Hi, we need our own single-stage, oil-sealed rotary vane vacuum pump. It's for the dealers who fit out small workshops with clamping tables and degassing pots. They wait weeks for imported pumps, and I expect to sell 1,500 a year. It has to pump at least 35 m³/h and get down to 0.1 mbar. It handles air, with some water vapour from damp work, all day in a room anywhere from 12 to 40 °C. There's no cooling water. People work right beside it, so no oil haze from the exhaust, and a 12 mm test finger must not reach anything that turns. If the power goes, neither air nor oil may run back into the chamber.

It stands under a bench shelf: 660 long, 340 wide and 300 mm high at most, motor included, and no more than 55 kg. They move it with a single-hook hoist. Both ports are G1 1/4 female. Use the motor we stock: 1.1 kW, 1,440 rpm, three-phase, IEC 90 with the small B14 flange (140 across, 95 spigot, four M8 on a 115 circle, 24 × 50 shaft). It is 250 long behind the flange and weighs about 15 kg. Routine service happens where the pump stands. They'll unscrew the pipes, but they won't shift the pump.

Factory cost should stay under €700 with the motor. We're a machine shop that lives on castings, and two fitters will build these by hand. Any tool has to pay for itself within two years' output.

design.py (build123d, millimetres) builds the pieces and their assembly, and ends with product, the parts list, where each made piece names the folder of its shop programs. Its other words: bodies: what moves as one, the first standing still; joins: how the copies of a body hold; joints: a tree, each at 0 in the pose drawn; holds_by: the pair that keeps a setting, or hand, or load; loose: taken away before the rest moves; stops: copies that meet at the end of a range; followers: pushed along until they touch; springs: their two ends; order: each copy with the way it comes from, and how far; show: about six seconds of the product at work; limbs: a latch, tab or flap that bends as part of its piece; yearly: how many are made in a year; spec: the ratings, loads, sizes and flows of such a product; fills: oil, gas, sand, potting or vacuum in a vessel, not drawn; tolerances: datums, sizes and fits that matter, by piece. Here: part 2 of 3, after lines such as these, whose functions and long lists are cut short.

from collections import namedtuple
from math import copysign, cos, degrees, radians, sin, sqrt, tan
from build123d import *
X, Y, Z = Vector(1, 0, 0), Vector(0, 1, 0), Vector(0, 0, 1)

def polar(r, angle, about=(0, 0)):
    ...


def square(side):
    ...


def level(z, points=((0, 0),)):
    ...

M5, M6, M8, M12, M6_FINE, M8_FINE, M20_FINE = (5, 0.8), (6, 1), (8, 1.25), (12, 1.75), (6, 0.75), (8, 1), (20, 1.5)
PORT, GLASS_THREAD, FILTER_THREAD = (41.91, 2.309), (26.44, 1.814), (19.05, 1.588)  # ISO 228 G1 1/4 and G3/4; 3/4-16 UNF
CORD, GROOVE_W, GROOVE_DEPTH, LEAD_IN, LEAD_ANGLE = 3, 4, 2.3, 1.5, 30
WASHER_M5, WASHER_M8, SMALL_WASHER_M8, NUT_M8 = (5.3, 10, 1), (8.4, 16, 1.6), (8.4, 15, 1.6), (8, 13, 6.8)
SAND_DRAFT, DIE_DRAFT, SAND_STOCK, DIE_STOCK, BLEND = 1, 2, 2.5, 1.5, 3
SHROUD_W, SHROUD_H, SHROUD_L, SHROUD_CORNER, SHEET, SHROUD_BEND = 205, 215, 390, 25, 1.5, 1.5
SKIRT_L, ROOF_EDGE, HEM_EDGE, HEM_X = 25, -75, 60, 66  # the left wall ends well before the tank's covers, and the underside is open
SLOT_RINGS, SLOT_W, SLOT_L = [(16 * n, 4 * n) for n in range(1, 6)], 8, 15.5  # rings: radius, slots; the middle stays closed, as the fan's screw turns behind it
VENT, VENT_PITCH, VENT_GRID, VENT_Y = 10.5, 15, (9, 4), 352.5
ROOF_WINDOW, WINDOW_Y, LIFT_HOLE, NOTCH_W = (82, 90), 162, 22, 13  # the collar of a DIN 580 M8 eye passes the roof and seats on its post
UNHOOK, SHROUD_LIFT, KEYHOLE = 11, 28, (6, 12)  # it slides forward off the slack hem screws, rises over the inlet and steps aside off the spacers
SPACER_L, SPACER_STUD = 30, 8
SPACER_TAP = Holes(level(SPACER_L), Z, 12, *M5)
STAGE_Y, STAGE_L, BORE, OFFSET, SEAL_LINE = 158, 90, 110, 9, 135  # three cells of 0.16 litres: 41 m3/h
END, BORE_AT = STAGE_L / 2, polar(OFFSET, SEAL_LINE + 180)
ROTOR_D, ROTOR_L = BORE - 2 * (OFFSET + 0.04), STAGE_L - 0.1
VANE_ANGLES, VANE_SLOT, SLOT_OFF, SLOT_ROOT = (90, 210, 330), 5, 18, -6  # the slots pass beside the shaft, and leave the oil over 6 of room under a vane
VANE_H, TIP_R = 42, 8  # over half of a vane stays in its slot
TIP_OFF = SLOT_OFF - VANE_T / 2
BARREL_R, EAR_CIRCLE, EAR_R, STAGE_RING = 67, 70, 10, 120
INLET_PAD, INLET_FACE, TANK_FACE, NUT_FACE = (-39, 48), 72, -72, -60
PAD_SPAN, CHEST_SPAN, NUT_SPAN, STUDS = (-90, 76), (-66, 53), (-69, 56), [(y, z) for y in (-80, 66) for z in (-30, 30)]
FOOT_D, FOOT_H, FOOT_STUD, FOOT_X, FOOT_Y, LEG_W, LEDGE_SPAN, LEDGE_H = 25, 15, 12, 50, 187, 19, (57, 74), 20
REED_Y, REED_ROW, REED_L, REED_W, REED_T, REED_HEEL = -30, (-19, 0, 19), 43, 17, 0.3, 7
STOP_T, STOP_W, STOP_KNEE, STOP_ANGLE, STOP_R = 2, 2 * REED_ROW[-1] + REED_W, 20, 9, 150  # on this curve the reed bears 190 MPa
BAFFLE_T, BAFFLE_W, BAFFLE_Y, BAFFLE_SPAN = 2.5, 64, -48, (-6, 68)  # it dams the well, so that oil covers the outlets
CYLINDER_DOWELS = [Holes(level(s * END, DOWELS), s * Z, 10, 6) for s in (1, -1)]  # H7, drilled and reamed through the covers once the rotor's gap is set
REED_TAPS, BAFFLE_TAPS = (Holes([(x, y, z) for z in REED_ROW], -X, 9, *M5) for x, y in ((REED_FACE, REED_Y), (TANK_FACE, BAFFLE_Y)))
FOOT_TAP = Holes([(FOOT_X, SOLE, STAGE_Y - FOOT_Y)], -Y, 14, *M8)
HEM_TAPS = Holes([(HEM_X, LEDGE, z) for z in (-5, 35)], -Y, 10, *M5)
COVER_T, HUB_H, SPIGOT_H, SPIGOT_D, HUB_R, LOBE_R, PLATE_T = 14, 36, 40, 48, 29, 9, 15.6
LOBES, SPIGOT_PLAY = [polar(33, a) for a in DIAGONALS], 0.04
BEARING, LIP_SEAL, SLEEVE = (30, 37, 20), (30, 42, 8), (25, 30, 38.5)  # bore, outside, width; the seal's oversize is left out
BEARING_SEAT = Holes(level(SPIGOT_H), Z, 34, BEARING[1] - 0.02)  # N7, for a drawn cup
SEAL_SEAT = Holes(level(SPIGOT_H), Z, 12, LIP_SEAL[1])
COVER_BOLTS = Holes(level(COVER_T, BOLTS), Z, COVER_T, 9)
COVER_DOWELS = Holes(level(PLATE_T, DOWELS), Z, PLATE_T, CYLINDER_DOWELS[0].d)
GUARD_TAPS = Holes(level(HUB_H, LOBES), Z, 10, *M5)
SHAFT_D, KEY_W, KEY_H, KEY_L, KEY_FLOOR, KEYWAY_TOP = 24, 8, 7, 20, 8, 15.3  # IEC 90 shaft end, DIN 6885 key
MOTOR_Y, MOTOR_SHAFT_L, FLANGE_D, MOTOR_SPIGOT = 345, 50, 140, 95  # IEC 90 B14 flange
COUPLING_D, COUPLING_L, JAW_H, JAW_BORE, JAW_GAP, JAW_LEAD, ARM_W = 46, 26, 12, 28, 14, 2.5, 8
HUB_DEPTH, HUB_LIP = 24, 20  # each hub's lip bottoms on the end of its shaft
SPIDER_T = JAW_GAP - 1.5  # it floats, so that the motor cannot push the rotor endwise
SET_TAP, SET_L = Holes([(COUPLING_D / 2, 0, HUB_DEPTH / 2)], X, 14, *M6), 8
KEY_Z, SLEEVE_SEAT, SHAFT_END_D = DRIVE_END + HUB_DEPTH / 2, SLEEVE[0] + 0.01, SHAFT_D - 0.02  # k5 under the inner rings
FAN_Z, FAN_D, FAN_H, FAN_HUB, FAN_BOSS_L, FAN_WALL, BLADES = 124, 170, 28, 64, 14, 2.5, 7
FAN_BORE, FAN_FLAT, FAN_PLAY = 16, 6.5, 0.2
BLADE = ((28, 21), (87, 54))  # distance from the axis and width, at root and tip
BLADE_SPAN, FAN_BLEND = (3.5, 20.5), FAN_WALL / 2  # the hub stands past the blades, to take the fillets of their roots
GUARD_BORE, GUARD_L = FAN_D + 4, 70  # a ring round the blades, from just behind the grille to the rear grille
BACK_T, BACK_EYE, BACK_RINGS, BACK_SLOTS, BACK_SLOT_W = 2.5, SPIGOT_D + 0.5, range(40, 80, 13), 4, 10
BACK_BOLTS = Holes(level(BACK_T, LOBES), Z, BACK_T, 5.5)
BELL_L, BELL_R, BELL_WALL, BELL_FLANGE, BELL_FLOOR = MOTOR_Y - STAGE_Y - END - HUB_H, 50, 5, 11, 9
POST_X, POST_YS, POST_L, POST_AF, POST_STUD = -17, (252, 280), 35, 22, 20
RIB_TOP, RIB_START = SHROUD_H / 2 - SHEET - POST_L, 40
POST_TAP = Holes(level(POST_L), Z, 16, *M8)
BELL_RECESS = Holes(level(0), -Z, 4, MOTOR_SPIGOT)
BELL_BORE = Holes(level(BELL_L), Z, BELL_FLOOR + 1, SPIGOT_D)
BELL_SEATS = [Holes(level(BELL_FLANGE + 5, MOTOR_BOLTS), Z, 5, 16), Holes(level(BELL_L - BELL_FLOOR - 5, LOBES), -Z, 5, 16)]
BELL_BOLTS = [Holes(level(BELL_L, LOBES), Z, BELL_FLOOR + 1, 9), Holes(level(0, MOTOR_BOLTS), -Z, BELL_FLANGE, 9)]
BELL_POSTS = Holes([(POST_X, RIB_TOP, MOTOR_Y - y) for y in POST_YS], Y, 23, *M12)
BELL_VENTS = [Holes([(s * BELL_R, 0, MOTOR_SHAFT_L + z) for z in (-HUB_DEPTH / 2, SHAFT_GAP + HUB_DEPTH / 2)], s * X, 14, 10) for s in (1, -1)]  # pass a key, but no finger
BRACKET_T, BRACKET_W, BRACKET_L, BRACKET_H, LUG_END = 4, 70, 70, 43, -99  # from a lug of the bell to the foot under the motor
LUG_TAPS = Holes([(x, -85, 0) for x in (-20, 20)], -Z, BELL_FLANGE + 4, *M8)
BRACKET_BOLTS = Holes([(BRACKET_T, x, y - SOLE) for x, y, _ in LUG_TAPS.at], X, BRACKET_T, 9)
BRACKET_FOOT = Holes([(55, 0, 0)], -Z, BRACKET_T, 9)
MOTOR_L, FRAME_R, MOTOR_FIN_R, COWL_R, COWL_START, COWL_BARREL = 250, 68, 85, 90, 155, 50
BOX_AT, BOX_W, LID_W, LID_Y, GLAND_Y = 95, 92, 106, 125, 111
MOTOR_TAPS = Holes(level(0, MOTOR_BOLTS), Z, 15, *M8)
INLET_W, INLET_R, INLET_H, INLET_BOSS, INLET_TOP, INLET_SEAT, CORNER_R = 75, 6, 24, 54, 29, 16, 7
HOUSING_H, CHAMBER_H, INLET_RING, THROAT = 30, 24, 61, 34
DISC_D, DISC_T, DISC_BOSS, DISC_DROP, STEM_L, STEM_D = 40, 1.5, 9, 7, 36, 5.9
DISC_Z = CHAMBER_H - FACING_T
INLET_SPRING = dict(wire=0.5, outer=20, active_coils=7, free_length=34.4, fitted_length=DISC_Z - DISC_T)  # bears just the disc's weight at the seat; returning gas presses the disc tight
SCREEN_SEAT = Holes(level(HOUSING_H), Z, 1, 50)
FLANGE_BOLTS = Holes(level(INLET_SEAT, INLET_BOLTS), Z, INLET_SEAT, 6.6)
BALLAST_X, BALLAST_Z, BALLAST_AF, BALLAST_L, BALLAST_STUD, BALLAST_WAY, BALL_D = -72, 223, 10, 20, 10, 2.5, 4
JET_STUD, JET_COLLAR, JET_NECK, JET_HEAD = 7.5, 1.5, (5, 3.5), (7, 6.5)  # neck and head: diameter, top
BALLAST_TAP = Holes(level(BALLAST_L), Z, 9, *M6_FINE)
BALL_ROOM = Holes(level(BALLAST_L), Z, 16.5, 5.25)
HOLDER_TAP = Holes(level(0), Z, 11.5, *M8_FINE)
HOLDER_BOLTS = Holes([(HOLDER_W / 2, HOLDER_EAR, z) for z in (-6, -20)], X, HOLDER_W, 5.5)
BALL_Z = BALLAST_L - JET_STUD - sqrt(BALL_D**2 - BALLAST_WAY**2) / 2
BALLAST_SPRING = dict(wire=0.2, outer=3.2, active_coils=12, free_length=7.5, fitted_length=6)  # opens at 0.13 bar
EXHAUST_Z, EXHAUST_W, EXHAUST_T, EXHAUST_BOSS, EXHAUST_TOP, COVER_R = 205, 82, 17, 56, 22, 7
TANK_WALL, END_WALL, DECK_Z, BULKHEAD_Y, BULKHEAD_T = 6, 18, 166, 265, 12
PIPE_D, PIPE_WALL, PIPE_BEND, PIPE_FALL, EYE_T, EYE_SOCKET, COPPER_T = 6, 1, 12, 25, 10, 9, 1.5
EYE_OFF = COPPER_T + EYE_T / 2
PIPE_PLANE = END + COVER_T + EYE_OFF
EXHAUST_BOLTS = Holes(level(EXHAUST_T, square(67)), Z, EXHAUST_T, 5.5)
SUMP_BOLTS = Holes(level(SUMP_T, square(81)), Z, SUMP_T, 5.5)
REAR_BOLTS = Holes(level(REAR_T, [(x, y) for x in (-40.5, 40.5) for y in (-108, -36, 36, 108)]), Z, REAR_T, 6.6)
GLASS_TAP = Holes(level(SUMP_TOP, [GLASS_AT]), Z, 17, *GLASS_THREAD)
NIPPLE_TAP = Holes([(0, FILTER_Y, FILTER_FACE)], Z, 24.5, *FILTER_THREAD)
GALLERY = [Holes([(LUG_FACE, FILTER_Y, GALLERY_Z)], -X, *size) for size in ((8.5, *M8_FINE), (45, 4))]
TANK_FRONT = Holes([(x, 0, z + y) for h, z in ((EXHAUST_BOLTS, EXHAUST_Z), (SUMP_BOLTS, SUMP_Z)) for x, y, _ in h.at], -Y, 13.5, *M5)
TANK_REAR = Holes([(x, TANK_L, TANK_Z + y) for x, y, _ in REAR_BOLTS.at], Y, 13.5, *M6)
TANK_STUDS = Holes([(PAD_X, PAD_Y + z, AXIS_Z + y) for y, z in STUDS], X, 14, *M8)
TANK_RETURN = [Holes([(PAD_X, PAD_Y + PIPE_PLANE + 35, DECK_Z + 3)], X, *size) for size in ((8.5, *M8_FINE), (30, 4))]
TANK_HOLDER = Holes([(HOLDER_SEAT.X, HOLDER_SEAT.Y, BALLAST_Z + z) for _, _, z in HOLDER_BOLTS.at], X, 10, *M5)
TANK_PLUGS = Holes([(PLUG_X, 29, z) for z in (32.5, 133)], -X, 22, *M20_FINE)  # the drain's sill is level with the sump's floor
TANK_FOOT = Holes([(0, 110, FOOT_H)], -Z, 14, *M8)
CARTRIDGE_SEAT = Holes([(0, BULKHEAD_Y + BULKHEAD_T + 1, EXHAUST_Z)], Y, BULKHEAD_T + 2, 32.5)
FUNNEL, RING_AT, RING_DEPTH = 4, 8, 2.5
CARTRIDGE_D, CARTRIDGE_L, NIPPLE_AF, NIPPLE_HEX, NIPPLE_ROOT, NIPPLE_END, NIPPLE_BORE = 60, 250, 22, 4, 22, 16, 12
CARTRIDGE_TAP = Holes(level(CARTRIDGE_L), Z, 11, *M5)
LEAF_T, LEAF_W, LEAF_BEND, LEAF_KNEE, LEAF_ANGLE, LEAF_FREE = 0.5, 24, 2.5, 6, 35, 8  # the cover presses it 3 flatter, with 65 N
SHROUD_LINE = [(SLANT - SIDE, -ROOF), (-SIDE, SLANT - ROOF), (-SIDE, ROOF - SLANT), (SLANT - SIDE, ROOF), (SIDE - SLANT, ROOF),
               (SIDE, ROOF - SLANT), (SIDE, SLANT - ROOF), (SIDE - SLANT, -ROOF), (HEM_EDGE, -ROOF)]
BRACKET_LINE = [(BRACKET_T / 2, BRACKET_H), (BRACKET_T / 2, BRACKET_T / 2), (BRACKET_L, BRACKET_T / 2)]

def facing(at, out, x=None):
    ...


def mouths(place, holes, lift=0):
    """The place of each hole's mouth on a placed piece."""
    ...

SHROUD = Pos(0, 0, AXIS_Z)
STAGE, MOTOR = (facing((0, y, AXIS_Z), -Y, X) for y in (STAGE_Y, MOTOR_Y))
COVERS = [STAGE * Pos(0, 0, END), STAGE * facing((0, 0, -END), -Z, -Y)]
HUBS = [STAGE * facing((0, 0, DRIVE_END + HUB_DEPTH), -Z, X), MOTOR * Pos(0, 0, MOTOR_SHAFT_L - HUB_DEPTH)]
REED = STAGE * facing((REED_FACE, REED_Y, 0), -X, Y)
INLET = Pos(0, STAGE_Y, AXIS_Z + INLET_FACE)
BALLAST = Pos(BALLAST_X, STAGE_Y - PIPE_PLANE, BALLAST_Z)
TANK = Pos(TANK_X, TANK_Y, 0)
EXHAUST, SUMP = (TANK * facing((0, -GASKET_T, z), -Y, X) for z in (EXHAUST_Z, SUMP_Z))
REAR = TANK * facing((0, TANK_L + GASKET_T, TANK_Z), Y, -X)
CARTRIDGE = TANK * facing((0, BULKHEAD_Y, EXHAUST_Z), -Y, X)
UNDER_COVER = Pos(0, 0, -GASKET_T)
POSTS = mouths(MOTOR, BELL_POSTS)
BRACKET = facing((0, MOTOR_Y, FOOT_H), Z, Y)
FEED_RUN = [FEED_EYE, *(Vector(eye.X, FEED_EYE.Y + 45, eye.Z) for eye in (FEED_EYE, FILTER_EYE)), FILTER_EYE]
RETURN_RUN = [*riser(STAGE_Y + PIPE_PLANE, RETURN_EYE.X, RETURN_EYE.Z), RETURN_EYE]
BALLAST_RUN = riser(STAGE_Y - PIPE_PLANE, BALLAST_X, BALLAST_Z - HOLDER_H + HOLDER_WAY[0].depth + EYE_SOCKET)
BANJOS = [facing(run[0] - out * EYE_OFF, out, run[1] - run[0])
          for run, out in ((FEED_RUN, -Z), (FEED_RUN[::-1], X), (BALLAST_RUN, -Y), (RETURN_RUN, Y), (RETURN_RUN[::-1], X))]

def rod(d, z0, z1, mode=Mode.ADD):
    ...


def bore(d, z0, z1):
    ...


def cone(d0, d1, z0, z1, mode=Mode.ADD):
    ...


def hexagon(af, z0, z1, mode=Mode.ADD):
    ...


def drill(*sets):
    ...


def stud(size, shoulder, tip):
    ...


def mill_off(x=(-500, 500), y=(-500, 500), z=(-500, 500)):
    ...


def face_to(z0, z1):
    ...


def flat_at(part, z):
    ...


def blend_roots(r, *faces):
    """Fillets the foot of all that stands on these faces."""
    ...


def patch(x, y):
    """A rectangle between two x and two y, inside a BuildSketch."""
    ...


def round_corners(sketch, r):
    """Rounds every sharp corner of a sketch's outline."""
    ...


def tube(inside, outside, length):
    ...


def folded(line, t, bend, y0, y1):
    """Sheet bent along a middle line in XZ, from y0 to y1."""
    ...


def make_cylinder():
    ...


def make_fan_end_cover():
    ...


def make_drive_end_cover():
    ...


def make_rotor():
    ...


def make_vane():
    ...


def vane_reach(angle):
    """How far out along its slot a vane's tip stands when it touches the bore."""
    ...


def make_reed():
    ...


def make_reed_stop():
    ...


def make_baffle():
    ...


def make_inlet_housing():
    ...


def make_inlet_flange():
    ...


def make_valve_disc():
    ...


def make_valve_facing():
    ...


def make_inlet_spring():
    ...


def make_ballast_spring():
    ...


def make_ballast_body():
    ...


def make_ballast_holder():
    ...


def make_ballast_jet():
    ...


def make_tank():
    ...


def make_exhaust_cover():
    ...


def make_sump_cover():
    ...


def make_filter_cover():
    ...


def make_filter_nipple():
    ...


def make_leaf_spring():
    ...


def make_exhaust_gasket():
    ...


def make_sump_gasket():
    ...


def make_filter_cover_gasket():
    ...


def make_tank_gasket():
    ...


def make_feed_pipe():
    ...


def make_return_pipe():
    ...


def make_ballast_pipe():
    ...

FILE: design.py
# Drive and enclosure

def bell_casting():
    parting = Plane.XY.offset(-DIE_STOCK)
    with BuildPart() as p:
        with BuildSketch(parting) as flange:
            Circle(FLANGE_D / 2)
            patch((-BRACKET_W / 2, BRACKET_W / 2), (LUG_END, 0))  # lug for the foot bracket
            round_corners(flange, 6)
        extrude(amount=DIE_STOCK + BELL_FLANGE + 1, taper=DIE_DRAFT)
        with BuildSketch(parting):
            Circle(BELL_R)
        extrude(amount=BELL_L + 2 * DIE_STOCK, taper=DIE_DRAFT)
        blend_roots(BLEND, flat_at(p, BELL_FLANGE + 1))
        with BuildSketch(parting), Locations((POST_X, RIB_TOP + 5.5)):  # rib for the posts
            RectangleRounded(30, 54, 6, align=(Align.CENTER, Align.MAX))
        extrude(amount=BELL_L + 2 * DIE_STOCK, taper=DIE_DRAFT)
        with BuildSketch(parting):
            Circle(BELL_R - BELL_WALL)
        extrude(amount=DIE_STOCK + BELL_L - BELL_BORE.depth, taper=DIE_DRAFT, mode=Mode.SUBTRACT)
        fillet(flat_at(p, BELL_L - BELL_BORE.depth).edges(), BLEND)
        with BuildSketch(Plane.XY.offset(BELL_L - BELL_BORE.depth)):
            Circle(SPIGOT_D / 2 - DIE_STOCK)
        extrude(amount=BELL_BORE.depth + DIE_STOCK, taper=DIE_DRAFT, mode=Mode.SUBTRACT)
    return p.part


def make_bell():
    with BuildPart() as p:
        add(bell_casting())
        face_to(0, BELL_L)
        mill_off(y=(RIB_TOP, 500), z=(RIB_START, 500))
        drill(BELL_RECESS, BELL_BORE, *BELL_SEATS, *BELL_BOLTS, BELL_POSTS, *BELL_VENTS, LUG_TAPS)
    return p.part


def make_coupling_hub():
    with BuildPart() as p:
        rod(COUPLING_D, 0, COUPLING_L + JAW_H)
        bore(JAW_BORE, COUPLING_L, COUPLING_L + JAW_H)
        with BuildSketch(Plane.XY.offset(COUPLING_L)):  # room for the spider's arms and the other hub's jaws
            with PolarLocations(0, 3):
                Rectangle(2 * COUPLING_D, ARM_W)
                Polygon((0, 0), polar(COUPLING_D, 60), polar(COUPLING_D, 120), align=None)
        extrude(amount=JAW_H, mode=Mode.SUBTRACT)
        for angle in range(0, 180, 60):  # lead-in for the arms
            with BuildSketch(Plane.XY.offset(COUPLING_L + JAW_H - JAW_LEAD)):
                Rectangle(2 * COUPLING_D, ARM_W, rotation=angle)
            extrude(amount=JAW_LEAD, taper=-LEAD_ANGLE, mode=Mode.SUBTRACT)
        bore(SHAFT_D, 0, HUB_DEPTH)
        Hole(HUB_LIP / 2)
        mill_off(x=(0, KEYWAY_TOP), y=(-KEY_W / 2, KEY_W / 2))
        drill(SET_TAP)
    return p.part


def make_spider():
    with BuildPart() as p:
        with BuildSketch() as star:
            Circle(JAW_BORE / 2 - 1.5)
            with PolarLocations(0, 3):
                Rectangle(COUPLING_D - 2, ARM_W)
            round_corners(star, 1)
            Circle(JAW_BORE / 4, mode=Mode.SUBTRACT)
        extrude(amount=SPIDER_T)
    return p.part


def blade_edges():
    """Trailing and leading edge of a blade's middle surface, at root and tip."""
    return [(Vector(x, w / 2, BLADE_SPAN[0]), Vector(x, -w / 2, BLADE_SPAN[1])) for x, w in BLADE]


def under_blades():
    """The room between each blade's middle surface and the hub's rim."""
    ramp = Solid.make_loft([Wire.make_polygon([a, b, (b.X, b.Y - 1, 0), (a.X, a.Y + 0.2, 0)]) for a, b in blade_edges()], ruled=True)
    return [ramp.rotate(Axis.Z, 360 * k / BLADES) for k in range(BLADES)]


def make_fan():
    half, foot, chord = Z * FAN_WALL * 0.6, FAN_H - FAN_BOSS_L, Edge.make_line(*blade_edges()[0]).length
    with BuildPart() as p:
        add(under_blades())  # here the hub's draft runs the other way
        extrude(Face(Wire.make_circle(FAN_HUB / 2 + 0.3)), FAN_H, taper=-1, mode=Mode.INTERSECT)
        blade = Solid.make_loft([Wire.make_polygon([a - half, a + half, b + half, b - half]) for a, b in blade_edges()], ruled=True)
        with PolarLocations(0, BLADES):
            add(blade)
        extrude(Face(Wire.make_circle(FAN_D / 2)), FAN_H, taper=1, mode=Mode.INTERSECT)
        extrude(Face(Wire.make_circle(FAN_HUB / 2)).rotate(Axis.Z, 180), FAN_H, taper=1)
        fillet(p.edges().filter_by(GeomType.BSPLINE).filter_by(lambda e: abs(e.length - chord) < FAN_WALL), FAN_BLEND)  # roots of the blades
        fillet(flat_at(p, FAN_H).edges(), FAN_BLEND + FAN_WALL)
        extrude(Face(Wire.make_circle(FAN_HUB / 2 - FAN_WALL)), FAN_H - FAN_WALL, taper=1, mode=Mode.SUBTRACT)
        with BuildSketch(Plane.XY.offset(foot)):
            Circle(FAN_BORE / 2 + FAN_WALL)
        extrude(amount=FAN_BOSS_L - FAN_WALL, taper=-1)
        fillet(flat_at(p, FAN_H - FAN_WALL).edges(), FAN_BLEND)
        with BuildSketch(Plane.XY.offset(FAN_H)):  # the flat drives it
            Circle(FAN_BORE / 2)
            split(bisect_by=Plane.YZ.offset(FAN_FLAT), keep=Keep.BOTTOM)
        extrude(amount=-FAN_H, taper=-0.6, mode=Mode.SUBTRACT)
    return p.part


def make_post():
    with BuildPart() as p:
        hexagon(POST_AF, 0, POST_L)
        stud(M12, 0, -POST_STUD)
        drill(POST_TAP)
    return p.part


def make_foot_bracket():
    with BuildPart() as p:
        add(folded(BRACKET_LINE, BRACKET_T, BRACKET_T, -BRACKET_W / 2, BRACKET_W / 2))
        drill(BRACKET_BOLTS, BRACKET_FOOT)
    return p.part


def vents():
    with BuildSketch() as s:
        with Locations((0, VENT_Y)), GridLocations(VENT_PITCH, VENT_PITCH, *VENT_GRID):
            RectangleRounded(VENT, VENT, 1.5)
    return s.sketch


def roof_openings():
    with BuildSketch() as s:
        with Locations((0, WINDOW_Y)):
            RectangleRounded(*ROOF_WINDOW, 2)
        for y, d in zip(POST_YS, (9, LIFT_HOLE)):  # a screw, and the way to the thread for a lifting eye
            with Locations((POST_X, y)):
                Circle(d / 2)
        with Locations((ROOF_EDGE, STAGE_Y - PIPE_PLANE + UNHOOK / 2)):
            RectangleRounded(2 * (BALLAST_X - ROOF_EDGE) + NOTCH_W, NOTCH_W + UNHOOK, 5)
    return s.sketch


def keyholes():
    """Slots for the hem screws; each ends in a notch that passes screw and spacer."""
    slot, notch = KEYHOLE
    with BuildSketch() as s:
        for _, _, z in HEM_TAPS.at:
            with Locations((0, STAGE_Y - z + UNHOOK / 2)):
                SlotCenterToCenter(UNHOOK, slot, rotation=90)
            with Locations((-notch / 2, STAGE_Y - z + UNHOOK)):
                SlotCenterToCenter(notch, notch)
    return s.sketch


def make_shroud():
    with BuildPart() as p:
        add(folded(SHROUD_LINE, SHEET, SHROUD_BEND, SHEET, SHROUD_L))
        mill_off(x=(-500, ROOF_EDGE), y=(SKIRT_L, 500))
        extrude(roof_openings() + vents(), SHROUD_H, dir=Z, mode=Mode.SUBTRACT)
        extrude(vents().moved(Rot(0, 90, 0)), SHROUD_W, dir=X, mode=Mode.SUBTRACT)
        extrude(keyholes().moved(Pos(HEM_X, 0)), SHROUD_H, dir=-Z, mode=Mode.SUBTRACT)
    return p.part


def grille_slot(r, length=SLOT_L, width=SLOT_W):
    sweep_angle = degrees((length - width) / r)
    with BuildSketch() as s:
        SlotArc(Edge.make_three_point_arc(*(polar(r, k * sweep_angle / 2) for k in (-1, 0, 1))), width)
    return s.sketch


def back_slot(r):
    return grille_slot(r, r * radians(360 / BACK_SLOTS) - BACK_SLOT_W, BACK_SLOT_W)


def grille(outline, t, rings):
    with BuildPart() as p:
        with BuildSketch():
            add(outline)
            for slot, count in rings:
                with PolarLocations(0, count):
                    add(slot, mode=Mode.SUBTRACT)
        extrude(amount=t, dir=Z)
    return p.part


def make_grille():
    with BuildSketch() as plate:
        Rectangle(SHROUD_W, SHROUD_H)
        chamfer(plate.vertices(), SHROUD_CORNER)
        fillet(plate.vertices(), SHROUD_BEND + SHEET)
    return grille(plate.sketch, SHEET, [(grille_slot(r), count) for r, count in SLOT_RINGS])


def make_rear_grille():
    plate = grille(Circle(GUARD_BORE / 2 + SHEET), BACK_T, [(back_slot(r), BACK_SLOTS) for r in BACK_RINGS])
    with BuildPart() as p:
        add(plate)
        bore(BACK_EYE, 0, BACK_T)
        drill(BACK_BOLTS)
    return p.part


def make_fan_guard():
    return tube(GUARD_BORE, GUARD_BORE + 2 * SHEET, GUARD_L)


# Bought parts

def motor_cowl():
    barrel_end, inside = COWL_START + COWL_BARREL, COWL_START + 30
    with BuildPart() as p:
        with BuildSketch(Plane.XZ) as section:
            Polygon((0, -MOTOR_L), (COWL_R - 22, -MOTOR_L), (COWL_R, -barrel_end), (COWL_R, -COWL_START), (COWL_R - SHEET, -COWL_START),
                    (COWL_R - SHEET, -inside), (0, -inside), align=None)
            fillet([v for v in section.vertices() if v.X > 0 and v.Y <= -barrel_end], 20)
        revolve(axis=Axis.Z)
        add(copies(button_screw(4, 1, 8, 2.5, 2.5), [Rot(0, 0, a) * facing((COWL_R - 0.3, 0, -COWL_START - 16), X) for a in (-8, 112, 232)]))
        with Locations((0, 0, -MOTOR_L)), GridLocations(11, 28, 7, 3):  # air inlet
            Box(7, 24, 6, mode=Mode.SUBTRACT)
    return p.part


def cable_gland():
    with BuildPart() as p:
        rod(29, 27, 38)
        fillet(flat_at(p, 38).edges(), 6)
        add(tube(12, 15, 3).moved(Pos(0, 0, 35)), mode=Mode.SUBTRACT)
        hexagon(30, 14, 27)
        rod(25, 6, 14)
        hexagon(28, 0, 6)
    return p.part


def terminal_box():
    with BuildPart() as p:
        for side, z0, z1 in ((BOX_W - 20, 55, 88), (BOX_W, 88, LID_Y - 5), (LID_W - 8, LID_Y - 5, LID_Y), (LID_W, LID_Y, LID_Y + 6), (BOX_W + 2, LID_Y + 6, LID_Y + 12)):
            with BuildSketch(Plane.XY.offset(z0)):
                RectangleRounded(side, side, 7)
            extrude(amount=z1 - z0)
        fillet(flat_at(p, LID_Y + 12).edges(), 2)
        with Locations(facing((BOX_W / 2 + 5, -14, GLAND_Y), X)):  # slotted blind plug
            rod(26, -5, 0)
            Box(16, 2.5, 4, rotation=(0, 0, 45), mode=Mode.SUBTRACT)
        with Locations(*level(LID_Y + 6, square(LID_W - 10))):  # lid screws in their ears
            rod(13, -14, 0)
            bore(14, 0, 6)
            add(button_screw(5, 2, 9.5, 2.75, 3))
        add(cable_gland().moved(facing((BOX_W / 2, 21, GLAND_Y), X)))
    return p.part


def make_motor():
    with BuildPart() as p:
        rod(2 * FRAME_R - 10, -30, 0)
        rod(FLANGE_D, -12, 0)
        rod(MOTOR_SPIGOT - SPIGOT_PLAY, 0, 3)
        bore(25.1, -30, 3)
        drill(MOTOR_TAPS)
        with BuildSketch(Plane.XY.offset(-30)):  # finned frame
            with PolarLocations(0, 2, angular_range=180), GridLocations(0, 11, 1, 10):
                Rectangle(2 * MOTOR_FIN_R, 3)
            Circle(MOTOR_FIN_R, mode=Mode.INTERSECT)
            Circle(FRAME_R)
        extrude(amount=-COWL_START)
        with Locations(Rot(0, 0, 11) * Pos(MOTOR_FIN_R - 2, 0, -119)):  # rating plate
            Box(5, 38, 60)
        with Locations(*[(s * 68, y, z) for s in (1, -1) for y in (-44, 44) for z in (-112, -130, -148)]):  # webs between the fins
            Box(12, 11, 5)
        add([motor_cowl(), terminal_box().moved(facing((0, 0, -BOX_AT), Y, X))])
    return p.part


def make_motor_shaft():
    with BuildPart() as p:
        rod(25, -29, 0)
        rod(SHAFT_END_D, 0, MOTOR_SHAFT_L)
        chamfer(flat_at(p, MOTOR_SHAFT_L).edges(), 0.5)
        add(make_key(40).moved(facing((KEY_FLOOR, 0, MOTOR_SHAFT_L / 2), X, Z)))
    return p.part


def make_key(length=KEY_L):
    with BuildPart() as p:
        with BuildSketch():
            SlotOverall(length, KEY_W)
        extrude(amount=KEY_H)
    return p.part


def make_needle_bearing():
    with BuildPart() as p:
        add(tube(BEARING[0] + 0.04, *BEARING[1:]))
        with PolarLocations(BEARING[0] / 2 + 0.5, 12):
            bore(4, 0, BEARING[2])
    return p.part


def make_inner_ring():
    inside, outside, length = SLEEVE
    with BuildPart() as p:
        rod(outside, 0, length - LEAD_IN)
        cone(outside, outside - LEAD_IN, length - LEAD_IN, length)
        bore(inside, 0, length)
    return p.part


def make_lip_seal():
    """One lip faces the oil, the other the air."""
    inside, outside, width = LIP_SEAL
    with BuildPart() as p:
        add(tube(*LIP_SEAL))
        with Locations((0, 0, 0), (0, 0, width - 3)):
            add(tube(inside + 3, outside - 3, 3), mode=Mode.SUBTRACT)
    return p.part


def make_dowel():
    with BuildPart() as p:
        add(pin(COVER_DOWELS.d + 0.01, 0, 24))
        bore(4, 18, 24)  # M4, to draw it out
    return p.part


def make_mist_cartridge():
    with BuildPart() as p:
        rod(CARTRIDGE_D, 0, CARTRIDGE_L)
        rod(CARTRIDGE_SEAT.d - 0.2, -BULKHEAD_T, 0)
        add(tube(CARTRIDGE_SEAT.d - 2 * RING_DEPTH, CARTRIDGE_D, GROOVE_W).moved(Pos(0, 0, -RING_AT - GROOVE_W / 2)), mode=Mode.SUBTRACT)
        bore(23, -BULKHEAD_T, 10)
        bore(CARTRIDGE_D - 16, 10, CARTRIDGE_L - 15)
        with Locations((0, 0, CARTRIDGE_L / 2)), PolarLocations(0, 3):
            Box(CARTRIDGE_D + 2, 4, CARTRIDGE_L - 40, mode=Mode.SUBTRACT)
        drill(CARTRIDGE_TAP)
    return p.part


def make_oil_filter():
    with BuildPart() as p:
        rod(76, 2, 80)
        fillet(flat_at(p, 80).edges(), 8)
        rod(71, 0, 2)
        bore(62, 0, NIPPLE_HEX + 3)
        bore(FILTER_THREAD[0], 0, 20)
        bore(70, 20, 74)
        with PolarLocations(22, 8):
            bore(6, 0, 20)
    return p.part


def make_screen():
    with BuildPart() as p:
        with BuildSketch():
            Circle(SCREEN_SEAT.d / 2 - 0.2)
            with Locations(*[at for at in GridLocations(4, 4, 9, 9).local_locations if at.position.length < THROAT / 2]):
                Rectangle(3.4, 3.4, mode=Mode.SUBTRACT)
        extrude(amount=SCREEN_SEAT.depth)
    return p.part


def make_sight_glass():
    with BuildPart() as p:
        hexagon(30, 0, 8)
        rod(33, 0, 8, Mode.INTERSECT)
        rod(29, 8, 10)
        rod(GLASS_THREAD[0], -10, 0)
        bore(19, -10, 2)
        bore(22, 3, 6)
        bore(25, 6, 10)
        with PolarLocations(6, 4, 45):  # openings in the reflector
            bore(6, 2, 3)
        rod(5, 3, 5.5)  # pip that marks the level
    return p.part


def make_oil_plug():
    with BuildPart() as p:
        rod(M20_FINE[0], -14, 0)
        rod(25, 0, 4)
        hexagon(19, 4, 12)
    return p.part


def make_port_cap():
    with BuildPart() as p:
        rod(48, 0, 2)
        fillet(flat_at(p, 2).edges(), 1)
        rod(PORT[0], -10, 0)
        bore(PORT[0] - 3, -8.5, 2)
    return p.part


def make_banjo_eye():
    with BuildPart() as p:
        rod(14, -EYE_T / 2, EYE_T / 2)
        with Locations(Plane.YZ):
            rod(PIPE_D + 1.6, 0, EYE_SOCKET + 7)
            bore(PIPE_D + 0.1, EYE_SOCKET, EYE_SOCKET + 7)
            bore(3, 0, EYE_SOCKET)
        bore(8.1, -EYE_T, EYE_T)
        bore(11.5, -2, 2)
    return p.part


def make_banjo_bolt():
    with BuildPart() as p:
        hexagon(12, 0, 5)
        rod(8, -20, 0)
        bore(4, -20, -3)
        with Locations(facing((0, 0, -EYE_OFF), X)):
            bore(3, -5, 5)
    return p.part


def make_foot():
    with BuildPart() as p:
        rod(FOOT_D, 0, FOOT_H)
        fillet(flat_at(p, FOOT_H).edges(), 1.5)
        rod(M8[0], -FOOT_STUD, 0)
    return p.part


def make_spacer():
    with BuildPart() as p:
        hexagon(8, 0, SPACER_L)
        rod(M5[0], -SPACER_STUD, 0)
        drill(SPACER_TAP)
    return p.part


def cap_screw(d, length, head, key):
    with BuildPart() as p:
        rod(head, 0, d)
        chamfer(flat_at(p, d).edges(), d / 10)
        rod(d, -length, 0)
        hexagon(key, 0.45 * d, d, Mode.SUBTRACT)
    return p.part


def button_screw(d, length, head, height, key):
    with BuildPart() as p:
        rod(head, 0, height)
        fillet(flat_at(p, height).edges(), 0.8 * height)
        rod(d, -length, 0)
        hexagon(key, height / 3, height, Mode.SUBTRACT)
    return p.part


def hexagon_bolt(d, length, af, height):
    with BuildPart() as p:
        hexagon(af, 0, height)
        rod(d, -length, 0)
    return p.part


def nut(d, af, height):
    with BuildPart() as p:
        hexagon(af, 0, height)
        Hole(d / 2)
    return p.part


def pin(d, z0, z1, key=0):
    with BuildPart() as p:
        rod(d, z0, z1)
        chamfer(p.edges().filter_by(GeomType.CIRCLE), 0.6)
        if key:
            hexagon(key, z1 - 4, z1, Mode.SUBTRACT)
    return p.part


def o_ring(mean):
    with BuildPart() as p:
        Torus(mean / 2, CORD / 2)
    return p.part


def copies(piece, places, lift=0):
    return [place * Pos(0, 0, lift) * piece for place in places]


if __name__ == "__main__":
    disc, flange = INLET * Pos(0, 0, DISC_Z), INLET * Pos(0, 0, HOUSING_H)
    nuts = [STAGE * facing((NUT_FACE, y, z), X, Z) for y, z in STUDS]
    glass, rear_foot = mouths(SUMP, GLASS_TAP)[0], mouths(BRACKET, BRACKET_FOOT)[0]
    bell_screws = [at for h in BELL_SEATS for at in mouths(MOTOR, h, -h.depth)] + mouths(BRACKET, BRACKET_BOLTS)
    assembly = Compound(children=[
        STAGE * make_cylinder(),  # Cylinder-1
        COVERS[0] * make_fan_end_cover(),  # Fan end cover-1
        COVERS[1] * make_drive_end_cover(),  # Drive end cover-1
        *copies(o_ring(STAGE_RING), [STAGE * Pos(*BORE_AT, s * (END - GROOVE_DEPTH / 2)) for s in (1, -1)]),  # Cover O-ring
        *copies(make_dowel(), [at for h in CYLINDER_DOWELS for at in mouths(STAGE, h, -h.depth)]),  # Dowel
        *copies(cap_screw(8, 30, 13, 6), [at for cover in COVERS for at in mouths(cover, COVER_BOLTS)]),  # Cover screw
        *copies(make_needle_bearing(), COVERS, SPIGOT_H - BEARING_SEAT.depth),  # Needle bearing
        *copies(make_lip_seal(), COVERS, SPIGOT_H - SEAL_SEAT.depth),  # Lip seal
        STAGE * make_rotor(),  # Rotor-1
        *copies(make_inner_ring(), COVERS, ROTOR_L / 2 - END),  # Inner ring
        *copies(make_vane(), [STAGE * Rot(0, 0, a) * facing((vane_reach(a), SLOT_OFF, 0), Y, Z) for a in VANE_ANGLES]),  # Vane
        REED * make_reed(),  # Reed-1
        REED * Pos(0, 0, REED_T) * make_reed_stop(),  # Reed stop-1
        STAGE * facing((TANK_FACE, BAFFLE_Y, 0), -X, Y) * make_baffle(),  # Baffle-1
        *copies(cap_screw(5, 10, 8.5, 4), mouths(STAGE, REED_TAPS, REED_T + STOP_T) + mouths(STAGE, BAFFLE_TAPS, BAFFLE_T)),  # Reed screw
        TANK * make_tank(),  # Tank-1
        STAGE * facing((TANK_FACE, 0, 0), -X, Y) * make_tank_gasket(),  # Tank gasket-1
        *copies(pin(8, -35, 0), mouths(TANK, TANK_STUDS, 23)),  # Stud
        *copies(tube(*WASHER_M8), nuts),  # Stud washer
        *copies(nut(*NUT_M8), nuts, WASHER_M8[2]),  # Nut
        CARTRIDGE * make_mist_cartridge(),  # Mist cartridge-1
        CARTRIDGE * Pos(0, 0, -RING_AT) * o_ring(30),  # Cartridge O-ring-1
        CARTRIDGE * Pos(0, 0, CARTRIDGE_L) * make_leaf_spring(),  # Leaf spring-1
        CARTRIDGE * Pos(0, 0, CARTRIDGE_L + LEAF_T) * button_screw(5, 10, 9.5, 2.75, 3),  # Leaf screw-1
        EXHAUST * make_exhaust_cover(),  # Exhaust cover-1
        EXHAUST * UNDER_COVER * make_exhaust_gasket(),  # Exhaust gasket-1
        SUMP * make_sump_cover(),  # Sump cover-1
        SUMP * UNDER_COVER * make_sump_gasket(),  # Sump gasket-1
        *copies(tube(*WASHER_M5), mouths(EXHAUST, EXHAUST_BOLTS) + mouths(SUMP, SUMP_BOLTS)),  # Washer
        *copies(hexagon_bolt(5, 30, 8, 3.5), mouths(EXHAUST, EXHAUST_BOLTS, WASHER_M5[2])),  # Exhaust bolt
        *copies(cap_screw(5, 30, 8.5, 4), mouths(SUMP, SUMP_BOLTS, WASHER_M5[2])),  # Sump screw
        glass * make_sight_glass(),  # Sight glass-1
        glass * pin(25, 6, 9),  # Sight glass pane-1
        *copies(make_oil_plug(), mouths(TANK, TANK_PLUGS, 1.5)),  # Oil plug
        *copies(tube(20.2, 24, 1.5), mouths(TANK, TANK_PLUGS)),  # Plug washer
        REAR * make_filter_cover(),  # Filter cover-1
        REAR * UNDER_COVER * make_filter_cover_gasket(),  # Filter cover gasket-1
        *copies(cap_screw(6, 20, 10, 5), mouths(REAR, REAR_BOLTS)),  # Filter cover screw
        REAR * Pos(NIPPLE_TAP.at[0]) * make_filter_nipple(),  # Filter nipple-1
        REAR * Pos(NIPPLE_TAP.at[0]) * make_oil_filter(),  # Oil filter-1
        Pos(FEED_RUN[0]) * make_feed_pipe(),  # Feed pipe-1
        Pos(RETURN_RUN[0]) * make_return_pipe(),  # Return pipe-1
        Pos(BALLAST_RUN[0]) * make_ballast_pipe(),  # Ballast pipe-1
        *copies(make_banjo_eye(), BANJOS, EYE_OFF),  # Banjo eye
        *copies(make_banjo_bolt(), BANJOS[:-1], 2 * EYE_OFF),  # Banjo bolt
        BANJOS[-1] * Pos(0, 0, 2 * EYE_OFF) * make_banjo_bolt(),  # Return valve-1
        *copies(tube(8.2, 12, COPPER_T), [at * Pos(0, 0, z) for z in (0, COPPER_T + EYE_T) for at in BANJOS]),  # Copper washer
        BALLAST * make_ballast_holder(),  # Ballast holder-1
        *copies(cap_screw(5, 20, 8.5, 4), mouths(BALLAST, HOLDER_BOLTS)),  # Holder screw
        BALLAST * make_ballast_body(),  # Ballast body-1
        BALLAST * Pos(0, 0, BALLAST_L - BALL_ROOM.depth) * make_ballast_spring(),  # Ballast spring-1
        BALLAST * Pos(0, 0, BALL_Z) * Sphere(BALL_D / 2),  # Ballast ball-1
        BALLAST * Pos(0, 0, BALLAST_L) * make_ballast_jet(),  # Ballast jet-1
        INLET * make_inlet_housing(),  # Inlet housing-1
        *copies(o_ring(INLET_RING), [INLET * Pos(0, 0, GROOVE_DEPTH / 2), flange * Pos(0, 0, -GROOVE_DEPTH / 2)]),  # Inlet O-ring
        INLET * make_inlet_spring(),  # Inlet spring-1
        disc * make_valve_disc(),  # Valve disc-1
        disc * make_valve_facing(),  # Valve facing-1
        flange * Pos(0, 0, -SCREEN_SEAT.depth) * make_screen(),  # Screen-1
        flange * make_inlet_flange(),  # Inlet flange-1
        *copies(cap_screw(6, 55, 10, 5), mouths(flange, FLANGE_BOLTS)),  # Inlet screw
        *copies(make_port_cap(), [flange * Pos(0, 0, INLET_TOP), EXHAUST * Pos(0, 0, EXHAUST_TOP)]),  # Port cap
        MOTOR * make_bell(),  # Bell-1
        BRACKET * make_foot_bracket(),  # Foot bracket-1
        *copies(tube(*SMALL_WASHER_M8), bell_screws),  # Bell washer
        *copies(cap_screw(8, 25, 13, 6), bell_screws, SMALL_WASHER_M8[2]),  # Bell screw
        STAGE * facing((KEY_FLOOR, 0, KEY_Z), X, Z) * make_key(),  # Key-1
        *copies(make_coupling_hub(), HUBS),  # Coupling hub
        *copies(pin(6, -SET_L, 0, key=3), [hub * facing((KEY_FLOOR + KEY_H + SET_L, 0, HUB_DEPTH / 2), X) for hub in HUBS]),  # Set screw
        HUBS[0] * Pos(0, 0, COUPLING_L + (JAW_GAP - SPIDER_T) / 2) * make_spider(),  # Spider-1
        MOTOR * make_motor(),  # Motor-1
        MOTOR * make_motor_shaft(),  # Motor shaft-1
        COVERS[0] * Pos(0, 0, HUB_H) * make_rear_grille(),  # Rear grille-1
        COVERS[0] * Pos(0, 0, HUB_H + BACK_T) * make_fan_guard(),  # Fan guard-1
        *copies(button_screw(5, 10, 9.5, 2.75, 3), mouths(COVERS[0], GUARD_TAPS, BACK_T)),  # Button screw
        STAGE * Pos(0, 0, FAN_Z + FAN_BOSS_L - FAN_H) * make_fan(),  # Fan-1
        STAGE * Pos(0, 0, FAN_Z + FAN_BOSS_L) * tube(6.6, 22, 2),  # Fan washer-1
        STAGE * Pos(0, 0, FAN_Z + FAN_BOSS_L + 2) * cap_screw(6, 12, 10, 5),  # Fan screw-1
        *copies(make_post(), POSTS),  # Post
        *copies(make_foot(), [*mouths(STAGE, FOOT_TAP), *mouths(TANK, TANK_FOOT), rear_foot]),  # Foot
        BRACKET * Pos(BRACKET_FOOT.at[0]) * Pos(0, 0, BRACKET_T) * nut(*NUT_M8),  # Foot nut-1
        *copies(make_spacer(), mouths(STAGE, HEM_TAPS)),  # Spacer
        *copies(tube(*WASHER_M5), mouths(STAGE, HEM_TAPS, SPACER_L + SHEET)),  # Hem washer
        *copies(hexagon_bolt(5, 12, 8, 3.5), mouths(STAGE, HEM_TAPS, SPACER_L + SHEET + WASHER_M5[2])),  # Hem screw
        SHROUD * make_shroud(),  # Shroud-1
        SHROUD * facing((0, SHEET, 0), -Y, X) * make_grille(),  # Grille-1
        POSTS[0] * Pos(0, 0, POST_L + SHEET) * button_screw(8, 12, 14, 4.4, 5),  # Roof screw-1
    ])


def each(piece, *numbers):
    return [f"{piece}-{n}" for n in numbers or (1, 2, 3, 4)]


def put(names, way=None, travel=60):
    step = {"put": [names] if isinstance(names, str) else names}
    return {**step, "from": list(way), "travel": travel} if way else step


def group(name, *steps):
    return {"group": name, "steps": list(steps)}


def thread(size, start, end, male=True):
    start, end = ((0, 0, at) if isinstance(at, (int, float)) else at for at in (start, end))
    return {"male": male, "d": size[0], "pitch": size[1], "from": list(start), "to": list(end)}


def taps(*sets):
    return [thread((h.d, h.pitch), at, Vector(at) - h.out * h.depth, False) for h in sets for at in h.at]


def banjo(n, way):
    return [put(f"Copper washer-{n + len(BANJOS)}", way, 5), put(f"Banjo bolt-{n}" if n < len(BANJOS) else "Return valve-1", way, 22)]


def spot(place, *at):
    return list((place * Pos(*at)).position)


GREY, SILVER, ALLOY = "#b4b5ae paint", "#b2b3b7 paint", "aluminium A356"
JOINTING = ("aramid paper", "grey rubber")
MOTOR_UNIT = "three-phase motor IEC 90S B14, 4 poles, 230/400 V 1100 W, with terminal box and cable gland"
GLASS_UNIT = "oil sight glass G3/4 with seal"
MADE = {  # material, finish, threads
    "Cylinder": ("cast iron", "dark grey paint"),
    "Fan end cover": ("cast iron", "dark grey paint"),
    "Drive end cover": ("cast iron", "dark grey paint"),
    "Rotor": ("steel C45", "steel"),
    "Vane": ("phenolic laminate", "#3b3028 plastic"),
    "Reed": ("stainless spring steel 301", "stainless steel"),
    "Reed stop": ("steel DC01", "blackened steel"),
    "Baffle": ("steel DC01", "blackened steel"),
    "Tank": (ALLOY, GREY, *taps(TANK_STUDS, TANK_HOLDER, TANK_FRONT, TANK_REAR, TANK_PLUGS, TANK_FOOT, TANK_RETURN[0])),
    "Exhaust cover": (ALLOY, GREY, thread(PORT, 0, EXHAUST_TOP, False)),
    "Sump cover": (ALLOY, GREY),
    "Filter cover": (ALLOY, GREY, *taps(NIPPLE_TAP, GALLERY[0])),
    "Tank gasket": JOINTING,
    "Exhaust gasket": JOINTING,
    "Sump gasket": JOINTING,
    "Filter cover gasket": JOINTING,
    "Leaf spring": ("stainless spring steel 301", "stainless steel"),
    "Filter nipple": ("free-cutting steel 11SMnPb30", "blackened steel", thread(FILTER_THREAD, 0, -NIPPLE_ROOT), thread(FILTER_THREAD, NIPPLE_HEX, NIPPLE_HEX + NIPPLE_END)),
    "Feed pipe": ("copper", "copper"),
    "Return pipe": ("copper", "copper"),
    "Ballast pipe": ("copper", "copper"),
    "Ballast body": ("brass C360", "brass", thread(M8_FINE, 0, -BALLAST_STUD), *taps(BALLAST_TAP)),
    "Ballast jet": ("brass C360", "brass", thread(M6_FINE, 0, -JET_STUD)),
    "Ballast spring": ("stainless steel 304", "stainless steel"),
    "Inlet housing": (ALLOY, GREY),
    "Inlet flange": (ALLOY, GREY, thread(PORT, 0, INLET_TOP, False)),
    "Inlet spring": ("stainless steel 304", "stainless steel"),
    "Valve disc": ("aluminium 6061-T6", "aluminium"),
    "Valve facing": ("rubber FKM", "black rubber"),
    "Bell": (ALLOY, GREY, *taps(BELL_POSTS, LUG_TAPS)),
    "Foot bracket": ("mild steel S235", GREY),
    "Coupling hub": ("aluminium 6061-T6", "aluminium"),
    "Spider": ("rubber PU", "#d8701c plastic"),
    "Fan": ("PA6-GF30", "black plastic"),
    "Post": ("free-cutting steel 11SMnPb30", "zinc steel", thread(M12, 0, -POST_STUD), *taps(POST_TAP)),
    "Shroud": ("steel DC01", SILVER),
    "Grille": ("steel DC01", SILVER),
    "Fan guard": ("steel DC01", "black paint"),
    "Rear grille": ("mild steel S235", "black paint"),
    "Ballast holder": ("brass C360", "brass", *taps(HOLDER_TAP)),
}

STANDARD = {
    "Cover O-ring": "ORING 117x3", "Inlet O-ring": "ORING 58x3", "Cartridge O-ring": "ORING 27x3",
    "Cover screw": "ISO4762 M8x30", "Bell screw": "ISO4762 M8x25", "Inlet screw": "ISO4762 M6x55", "Sump screw": "ISO4762 M5x30",
    "Filter cover screw": "ISO4762 M6x20", "Fan screw": "ISO4762 M6x12", "Reed screw": "ISO4762 M5x10", "Exhaust bolt": "ISO4017 M5x30",
    "Button screw": "ISO7380 M5x10", "Roof screw": "ISO7380 M8x12", "Set screw": "ISO4026 M6x8", "Stud": "ROD M8x35",
    "Nut": "ISO4032 M8", "Stud washer": "ISO7089 M8", "Washer": "ISO7089 M5", "Ballast ball": "BALL 4",
    "Leaf screw": "ISO7380 M5x10", "Holder screw": "ISO4762 M5x20", "Hem screw": "ISO4017 M5x12", "Hem washer": "ISO7089 M5", "Foot nut": "ISO4032 M8",
}
UNITS = {  # as sold, material, finish, grams, threads
    "Motor": (MOTOR_UNIT, "aluminium", GREY, 15000, *taps(MOTOR_TAPS)),
    "Motor shaft": (MOTOR_UNIT, "steel", "steel", 350),
    "Needle bearing": ("drawn cup needle roller bearing HK3020, 30 x 37 x 20", "bearing steel 100Cr6", "steel", 42),
    "Inner ring": ("hardened needle bearing inner ring IR 25 x 30 x 38.5", "bearing steel 100Cr6", "steel", 64),
    "Lip seal": ("double radial shaft seal DC 30 x 42 x 8 FKM, two opposed sprung lips", "rubber FKM", "black rubber", 12),
    "Dowel": ("dowel pin with extraction thread ISO 8735 6 m6 x 24", "steel", "steel", 5),
    "Bell washer": ("small washer ISO 7092 M8", "steel", "zinc steel", 1.5),
    "Key": ("parallel key DIN 6885 A 8 x 7 x 20", "steel C45", "steel", 8),
    "Fan washer": ("large washer ISO 7094 M6", "steel", "zinc steel", 5),
    "Mist cartridge": ("glass fibre oil mist filter cartridge 60 x 250 with 0.6 bar bypass valve", "glass fibre", "white plastic", 220, *taps(CARTRIDGE_TAP)),
    "Oil filter": ("spin-on oil filter 76 x 80, 3/4-16 UNF", "steel", "black paint", 300, thread(FILTER_THREAD, NIPPLE_HEX + 3, 20, False)),
    "Screen": ("stainless wire mesh filter disc, 0.4 mesh", "stainless steel 304", "stainless steel", 5),
    "Sight glass": (GLASS_UNIT, "aluminium", "chrome", 20, thread(GLASS_THREAD, 0, -10)),
    "Sight glass pane": (GLASS_UNIT, "glass", "clear", 4),
    "Oil plug": ("screw plug DIN 910 M20x1.5", "steel", GREY, 65, thread(M20_FINE, 0, -14)),
    "Plug washer": ("sealing ring DIN 7603 A 20 x 24", "copper", "copper", 2),
    "Banjo eye": ("banjo eye, bore 8 x 10 wide, to braze on 6 tube", "steel", "steel", 8),
    "Banjo bolt": ("banjo bolt M8x1, 20 long", "steel", "zinc steel", 9, thread(M8_FINE, -10, -20)),
    "Return valve": ("banjo bolt M8x1, 20 long, with non-return valve", "steel", "zinc steel", 10, thread(M8_FINE, -10, -20)),
    "Copper washer": ("sealing ring DIN 7603 A 8 x 12", "copper", "copper", 0.5),
    "Spacer": ("hexagon spacer M5, male and female, 30 long", "steel", "zinc steel", 12, thread(M5, 0, -SPACER_STUD), *taps(SPACER_TAP)),
    "Port cap": ("push-in protective plug for G1 1/4", "LDPE", "white plastic", 5),
    "Foot": ("rubber buffer foot 25 x 15 with M8 stud", "rubber NR", "black rubber", 22, thread(M8, 0, -FOOT_STUD)),
}
pieces = {
    **{name: {"folder": name.lower().replace(" ", "_"), "material": m, "finish": f, **({"threads": t} if t else {})} for name, (m, f, *t) in MADE.items()},
    **{name: {"bought": sold, **({"material": "rubber FKM"} if "ORING" in sold else {})} for name, sold in STANDARD.items()},
    **{name: {"bought": sold, "material": m, "finish": f, "grams": g, "threads": t} for name, (sold, m, f, g, *t) in UNITS.items()},
}
pieces["Reed"]["flexible"] = pieces["Leaf spring"]["flexible"] = True
pieces["Sight glass"]["inside"] = "black paint"
for painted in ("Inlet screw", "Exhaust bolt", "Sump screw", "Washer"):
    pieces[painted]["finish"] = GREY
VANES = list(enumerate(VANE_ANGLES, 1))
VANE_ENDS = [sqrt((BORE / 2 - TIP_R + s * OFFSET)**2 - TIP_OFF**2) + TIP_R for s in (-1, 1)]
LOCKED = {  # the threads in each piece that get medium thread locker
    "Rotor-1": ["Fan screw-1"], "Filter cover-1": ["Filter nipple-1"], "Coupling hub-1": ["Set screw-1"], "Coupling hub-2": ["Set screw-2"],
    "Cylinder-1": each("Reed screw", *range(1, 7)) + each("Spacer", 1, 2), "Fan end cover-1": each("Button screw"), "Tank-1": each("Stud"),
    "Motor-1": each("Bell screw"), "Drive end cover-1": each("Bell screw", 5, 6, 7, 8), "Bell-1": each("Bell screw", 9, 10) + each("Post", 1, 2),
}
BELL_FIXING = ("Bell washer", "Bell screw")
INLET_MOUTH, EXHAUST_MOUTH = spot(INLET, 0, 0, HOUSING_H + INLET_TOP), spot(EXHAUST, 0, 0, EXHAUST_TOP)

product = {
    "name": "Single-stage rotary vane vacuum pump",
    "yearly": 1500,
    "pieces": pieces,
    "bodies": {
        "frame": ["Cylinder-1"],
        "rotor": ["Rotor-1", "Key-1", "Spider-1", "Motor shaft-1", "Fan-1", "Fan washer-1", "Fan screw-1",
                  *each("Inner ring", 1, 2), *each("Coupling hub", 1, 2), *each("Set screw", 1, 2)],
        **{f"vane {n}": [f"Vane-{n}"] for n, _ in VANES},
        "disc": ["Valve disc-1", "Valve facing-1"],
        "ball": ["Ballast ball-1"],
        "inlet cap": ["Port cap-1"],
        "exhaust cap": ["Port cap-2"],
    },
    "joins": [
        *[[f"{piece}-{n}", cover, "press"] for n, cover in ((1, "Fan end cover-1"), (2, "Drive end cover-1")) for piece in ("Needle bearing", "Lip seal")],
        *[[ring, "Rotor-1", "press"] for ring in each("Inner ring", 1, 2)],
        *[[dowel, piece, "press"] for dowel, end in zip(each("Dowel"), ("Fan", "Fan", "Drive", "Drive")) for piece in ("Cylinder-1", f"{end} end cover-1")],
        *[[f"Banjo eye-{n}", f"{line} pipe-1", "solder"] for n, line in enumerate(("Feed", "Feed", "Ballast", "Return", "Return"), 1)],
        ["Ballast holder-1", "Ballast pipe-1", "solder"],  # all pipe ends are silver brazed with a torch
        *[[screw, piece, "glue"] for piece, screws in LOCKED.items() for screw in screws],  # also on the nuts, the covers' screws and the ballast's threads
        ["Grille-1", "Shroud-1", "weld"], ["Fan guard-1", "Rear grille-1", "weld"],  # TIG, dressed
    ],
    "tolerances": {"together": [["Cylinder", f"{end} end cover"] for end in ("Fan", "Drive")]},  # the dowel holes are reamed through both at assembly
    "joints": [
        {"name": "shaft", "type": "hinge", "on": "frame", "moves": "rotor", "at": spot(STAGE, 0, 0, 0), "axis": list(Y)},
        *[{"name": f"vane {n}", "type": "slide", "on": "rotor", "moves": f"vane {n}", "at": spot(STAGE * Rot(0, 0, a), ROTOR_D / 3, SLOT_OFF, 0),
           "axis": [cos(radians(a)), 0, sin(radians(a))], "range": [end - vane_reach(a) for end in VANE_ENDS]} for n, a in VANES],
        {"name": "inlet valve", "type": "slide", "on": "frame", "moves": "disc", "at": spot(INLET, 0, 0, 0), "axis": list(-Z), "range": [0, DISC_DROP], "holds_by": "load"},
        {"name": "ballast valve", "type": "slide", "on": "frame", "moves": "ball", "at": spot(BALLAST, 0, 0, BALL_Z), "axis": list(-Z), "range": [0, 1.5], "holds_by": "load"},  # it has no stop: the spring ends its lift
        {"name": "inlet cap", "type": "slide", "on": "frame", "moves": "inlet cap", "at": INLET_MOUTH, "axis": list(Z), "range": [0, 40], "loose": True},
        {"name": "exhaust cap", "type": "slide", "on": "frame", "moves": "exhaust cap", "at": EXHAUST_MOUTH, "axis": list(-Y), "range": [0, 40], "loose": True},
    ],
    "stops": [{"joint": "inlet valve", "at": 0, "between": ["Valve facing-1", "Inlet housing-1"]},
              {"joint": "inlet valve", "at": DISC_DROP, "between": ["Valve disc-1", "Cylinder-1"]},
              {"joint": "ballast valve", "at": 0, "between": ["Ballast ball-1", "Ballast jet-1"]}],
    "followers": [{"joint": f"vane {n}", "between": [f"Vane-{n}", "Cylinder-1"], "toward": 1} for n, _ in VANES],  # the spin and the oil under them push them out, not a spring
    "limbs": [{"name": "reed", "of": "Reed-1", "box": [[STOP_KNEE, -END, -1], [REED_L + REED_W, END, 1]], "at": spot(REED, STOP_KNEE, 0, REED_T), "axis": list(-Y), "range": [0, STOP_ANGLE]}],
    "springs": [{"copy": "Inlet spring-1", "from": ["frame", spot(INLET, 0, 0, 0)], "to": ["disc", spot(INLET, 0, 0, INLET_SPRING["fitted_length"])]},
                {"copy": "Ballast spring-1", "from": ["frame", spot(BALLAST, 0, 0, BALLAST_L - BALL_ROOM.depth)],
                 "to": ["ball", spot(BALLAST, 0, 0, BALLAST_L - BALL_ROOM.depth + BALLAST_SPRING["fitted_length"])]}],
    "order": [
        put("Cylinder-1"), put("Cover O-ring-1", -Y), put("Cover O-ring-2", Y),
        group("drive cover", put("Drive end cover-1"), put("Needle bearing-2", Y)),
        put("@drive cover", Y), put(each("Cover screw", 5, 6, 7, 8), Y),
        group("rotor", put("Rotor-1"), put("Inner ring-1", -Y, 100), put("Inner ring-2", Y, 100)),
        put("@rotor", -Y, 200), put(each("Vane", 1, 2, 3), -Y, 110),
        group("fan cover", put("Fan end cover-1"), put("Needle bearing-1", -Y)),
        put("@fan cover", -Y, 100), put(each("Cover screw"), -Y),  # both covers float until the rotor lies on a 0.04 shim at the sealing line
        put(each("Dowel", 1, 2), -Y), put(each("Dowel", 3, 4), Y),  # in holes that are drilled and reamed only now
        put("Lip seal-1", -Y, 80), put("Lip seal-2", Y),  # oiled, over a fitting cone
        put("Reed-1", -X), put("Reed stop-1", -X), put(each("Reed screw", 1, 2, 3), -X), put("Baffle-1", -X), put(each("Reed screw", 4, 5, 6), -X),
        group("tank", put("Tank-1"), put(each("Stud"), X), put("Tank gasket-1", X)),
        put("@tank", -X, 80), put(each("Stud washer"), X, 12), put(each("Nut"), X, 10),
        group("cartridge", put("Mist cartridge-1"), put("Cartridge O-ring-1", Y, 20), put("Leaf spring-1", -Y), put("Leaf screw-1", -Y)),
        put("@cartridge", -Y, 300),
        put(["Exhaust gasket-1", "Sump gasket-1"], -Y), put(["Exhaust cover-1", "Sump cover-1"], -Y),
        put(each("Washer", *range(1, 9)), -Y), put(each("Exhaust bolt") + each("Sump screw"), -Y),
        put(["Sight glass-1", "Sight glass pane-1"], -Y), put(each("Plug washer", 1, 2), -X), put(each("Oil plug", 1, 2), -X),
        put("Filter cover gasket-1", Y), put("Filter cover-1", Y), put(each("Filter cover screw", *range(1, 9)), Y),
        put("Filter nipple-1", Y), put("Oil filter-1", Y),
        group("feed line", put("Feed pipe-1"), put("Banjo eye-1", -Y), put("Banjo eye-2", Y)),
        group("ballast line", put("Ballast pipe-1"), put("Banjo eye-3", (BALLAST_RUN[0] - BALLAST_RUN[1]).normalized()), put("Ballast holder-1", Z)),
        group("return line", put("Return pipe-1"), put("Banjo eye-4", (RETURN_RUN[0] - RETURN_RUN[1]).normalized()), put("Banjo eye-5", Y)),
        put("Copper washer-1", -Z, 10), put(each("Copper washer", 2, 5), X, 10), put("Copper washer-3", -Y), put("Copper washer-4", Y),
        put("@return line", Y, 100), *banjo(4, Y), *banjo(5, X),
        put("@feed line", Y, 100), *banjo(1, -Z), *banjo(2, X),
        put("@ballast line", -Y, 100), *banjo(3, -Y), put(each("Holder screw", 1, 2), X, 25),
        put("Key-1", X), put("Coupling hub-1", Y), put("Set screw-1", X), put("Spider-1", Y),
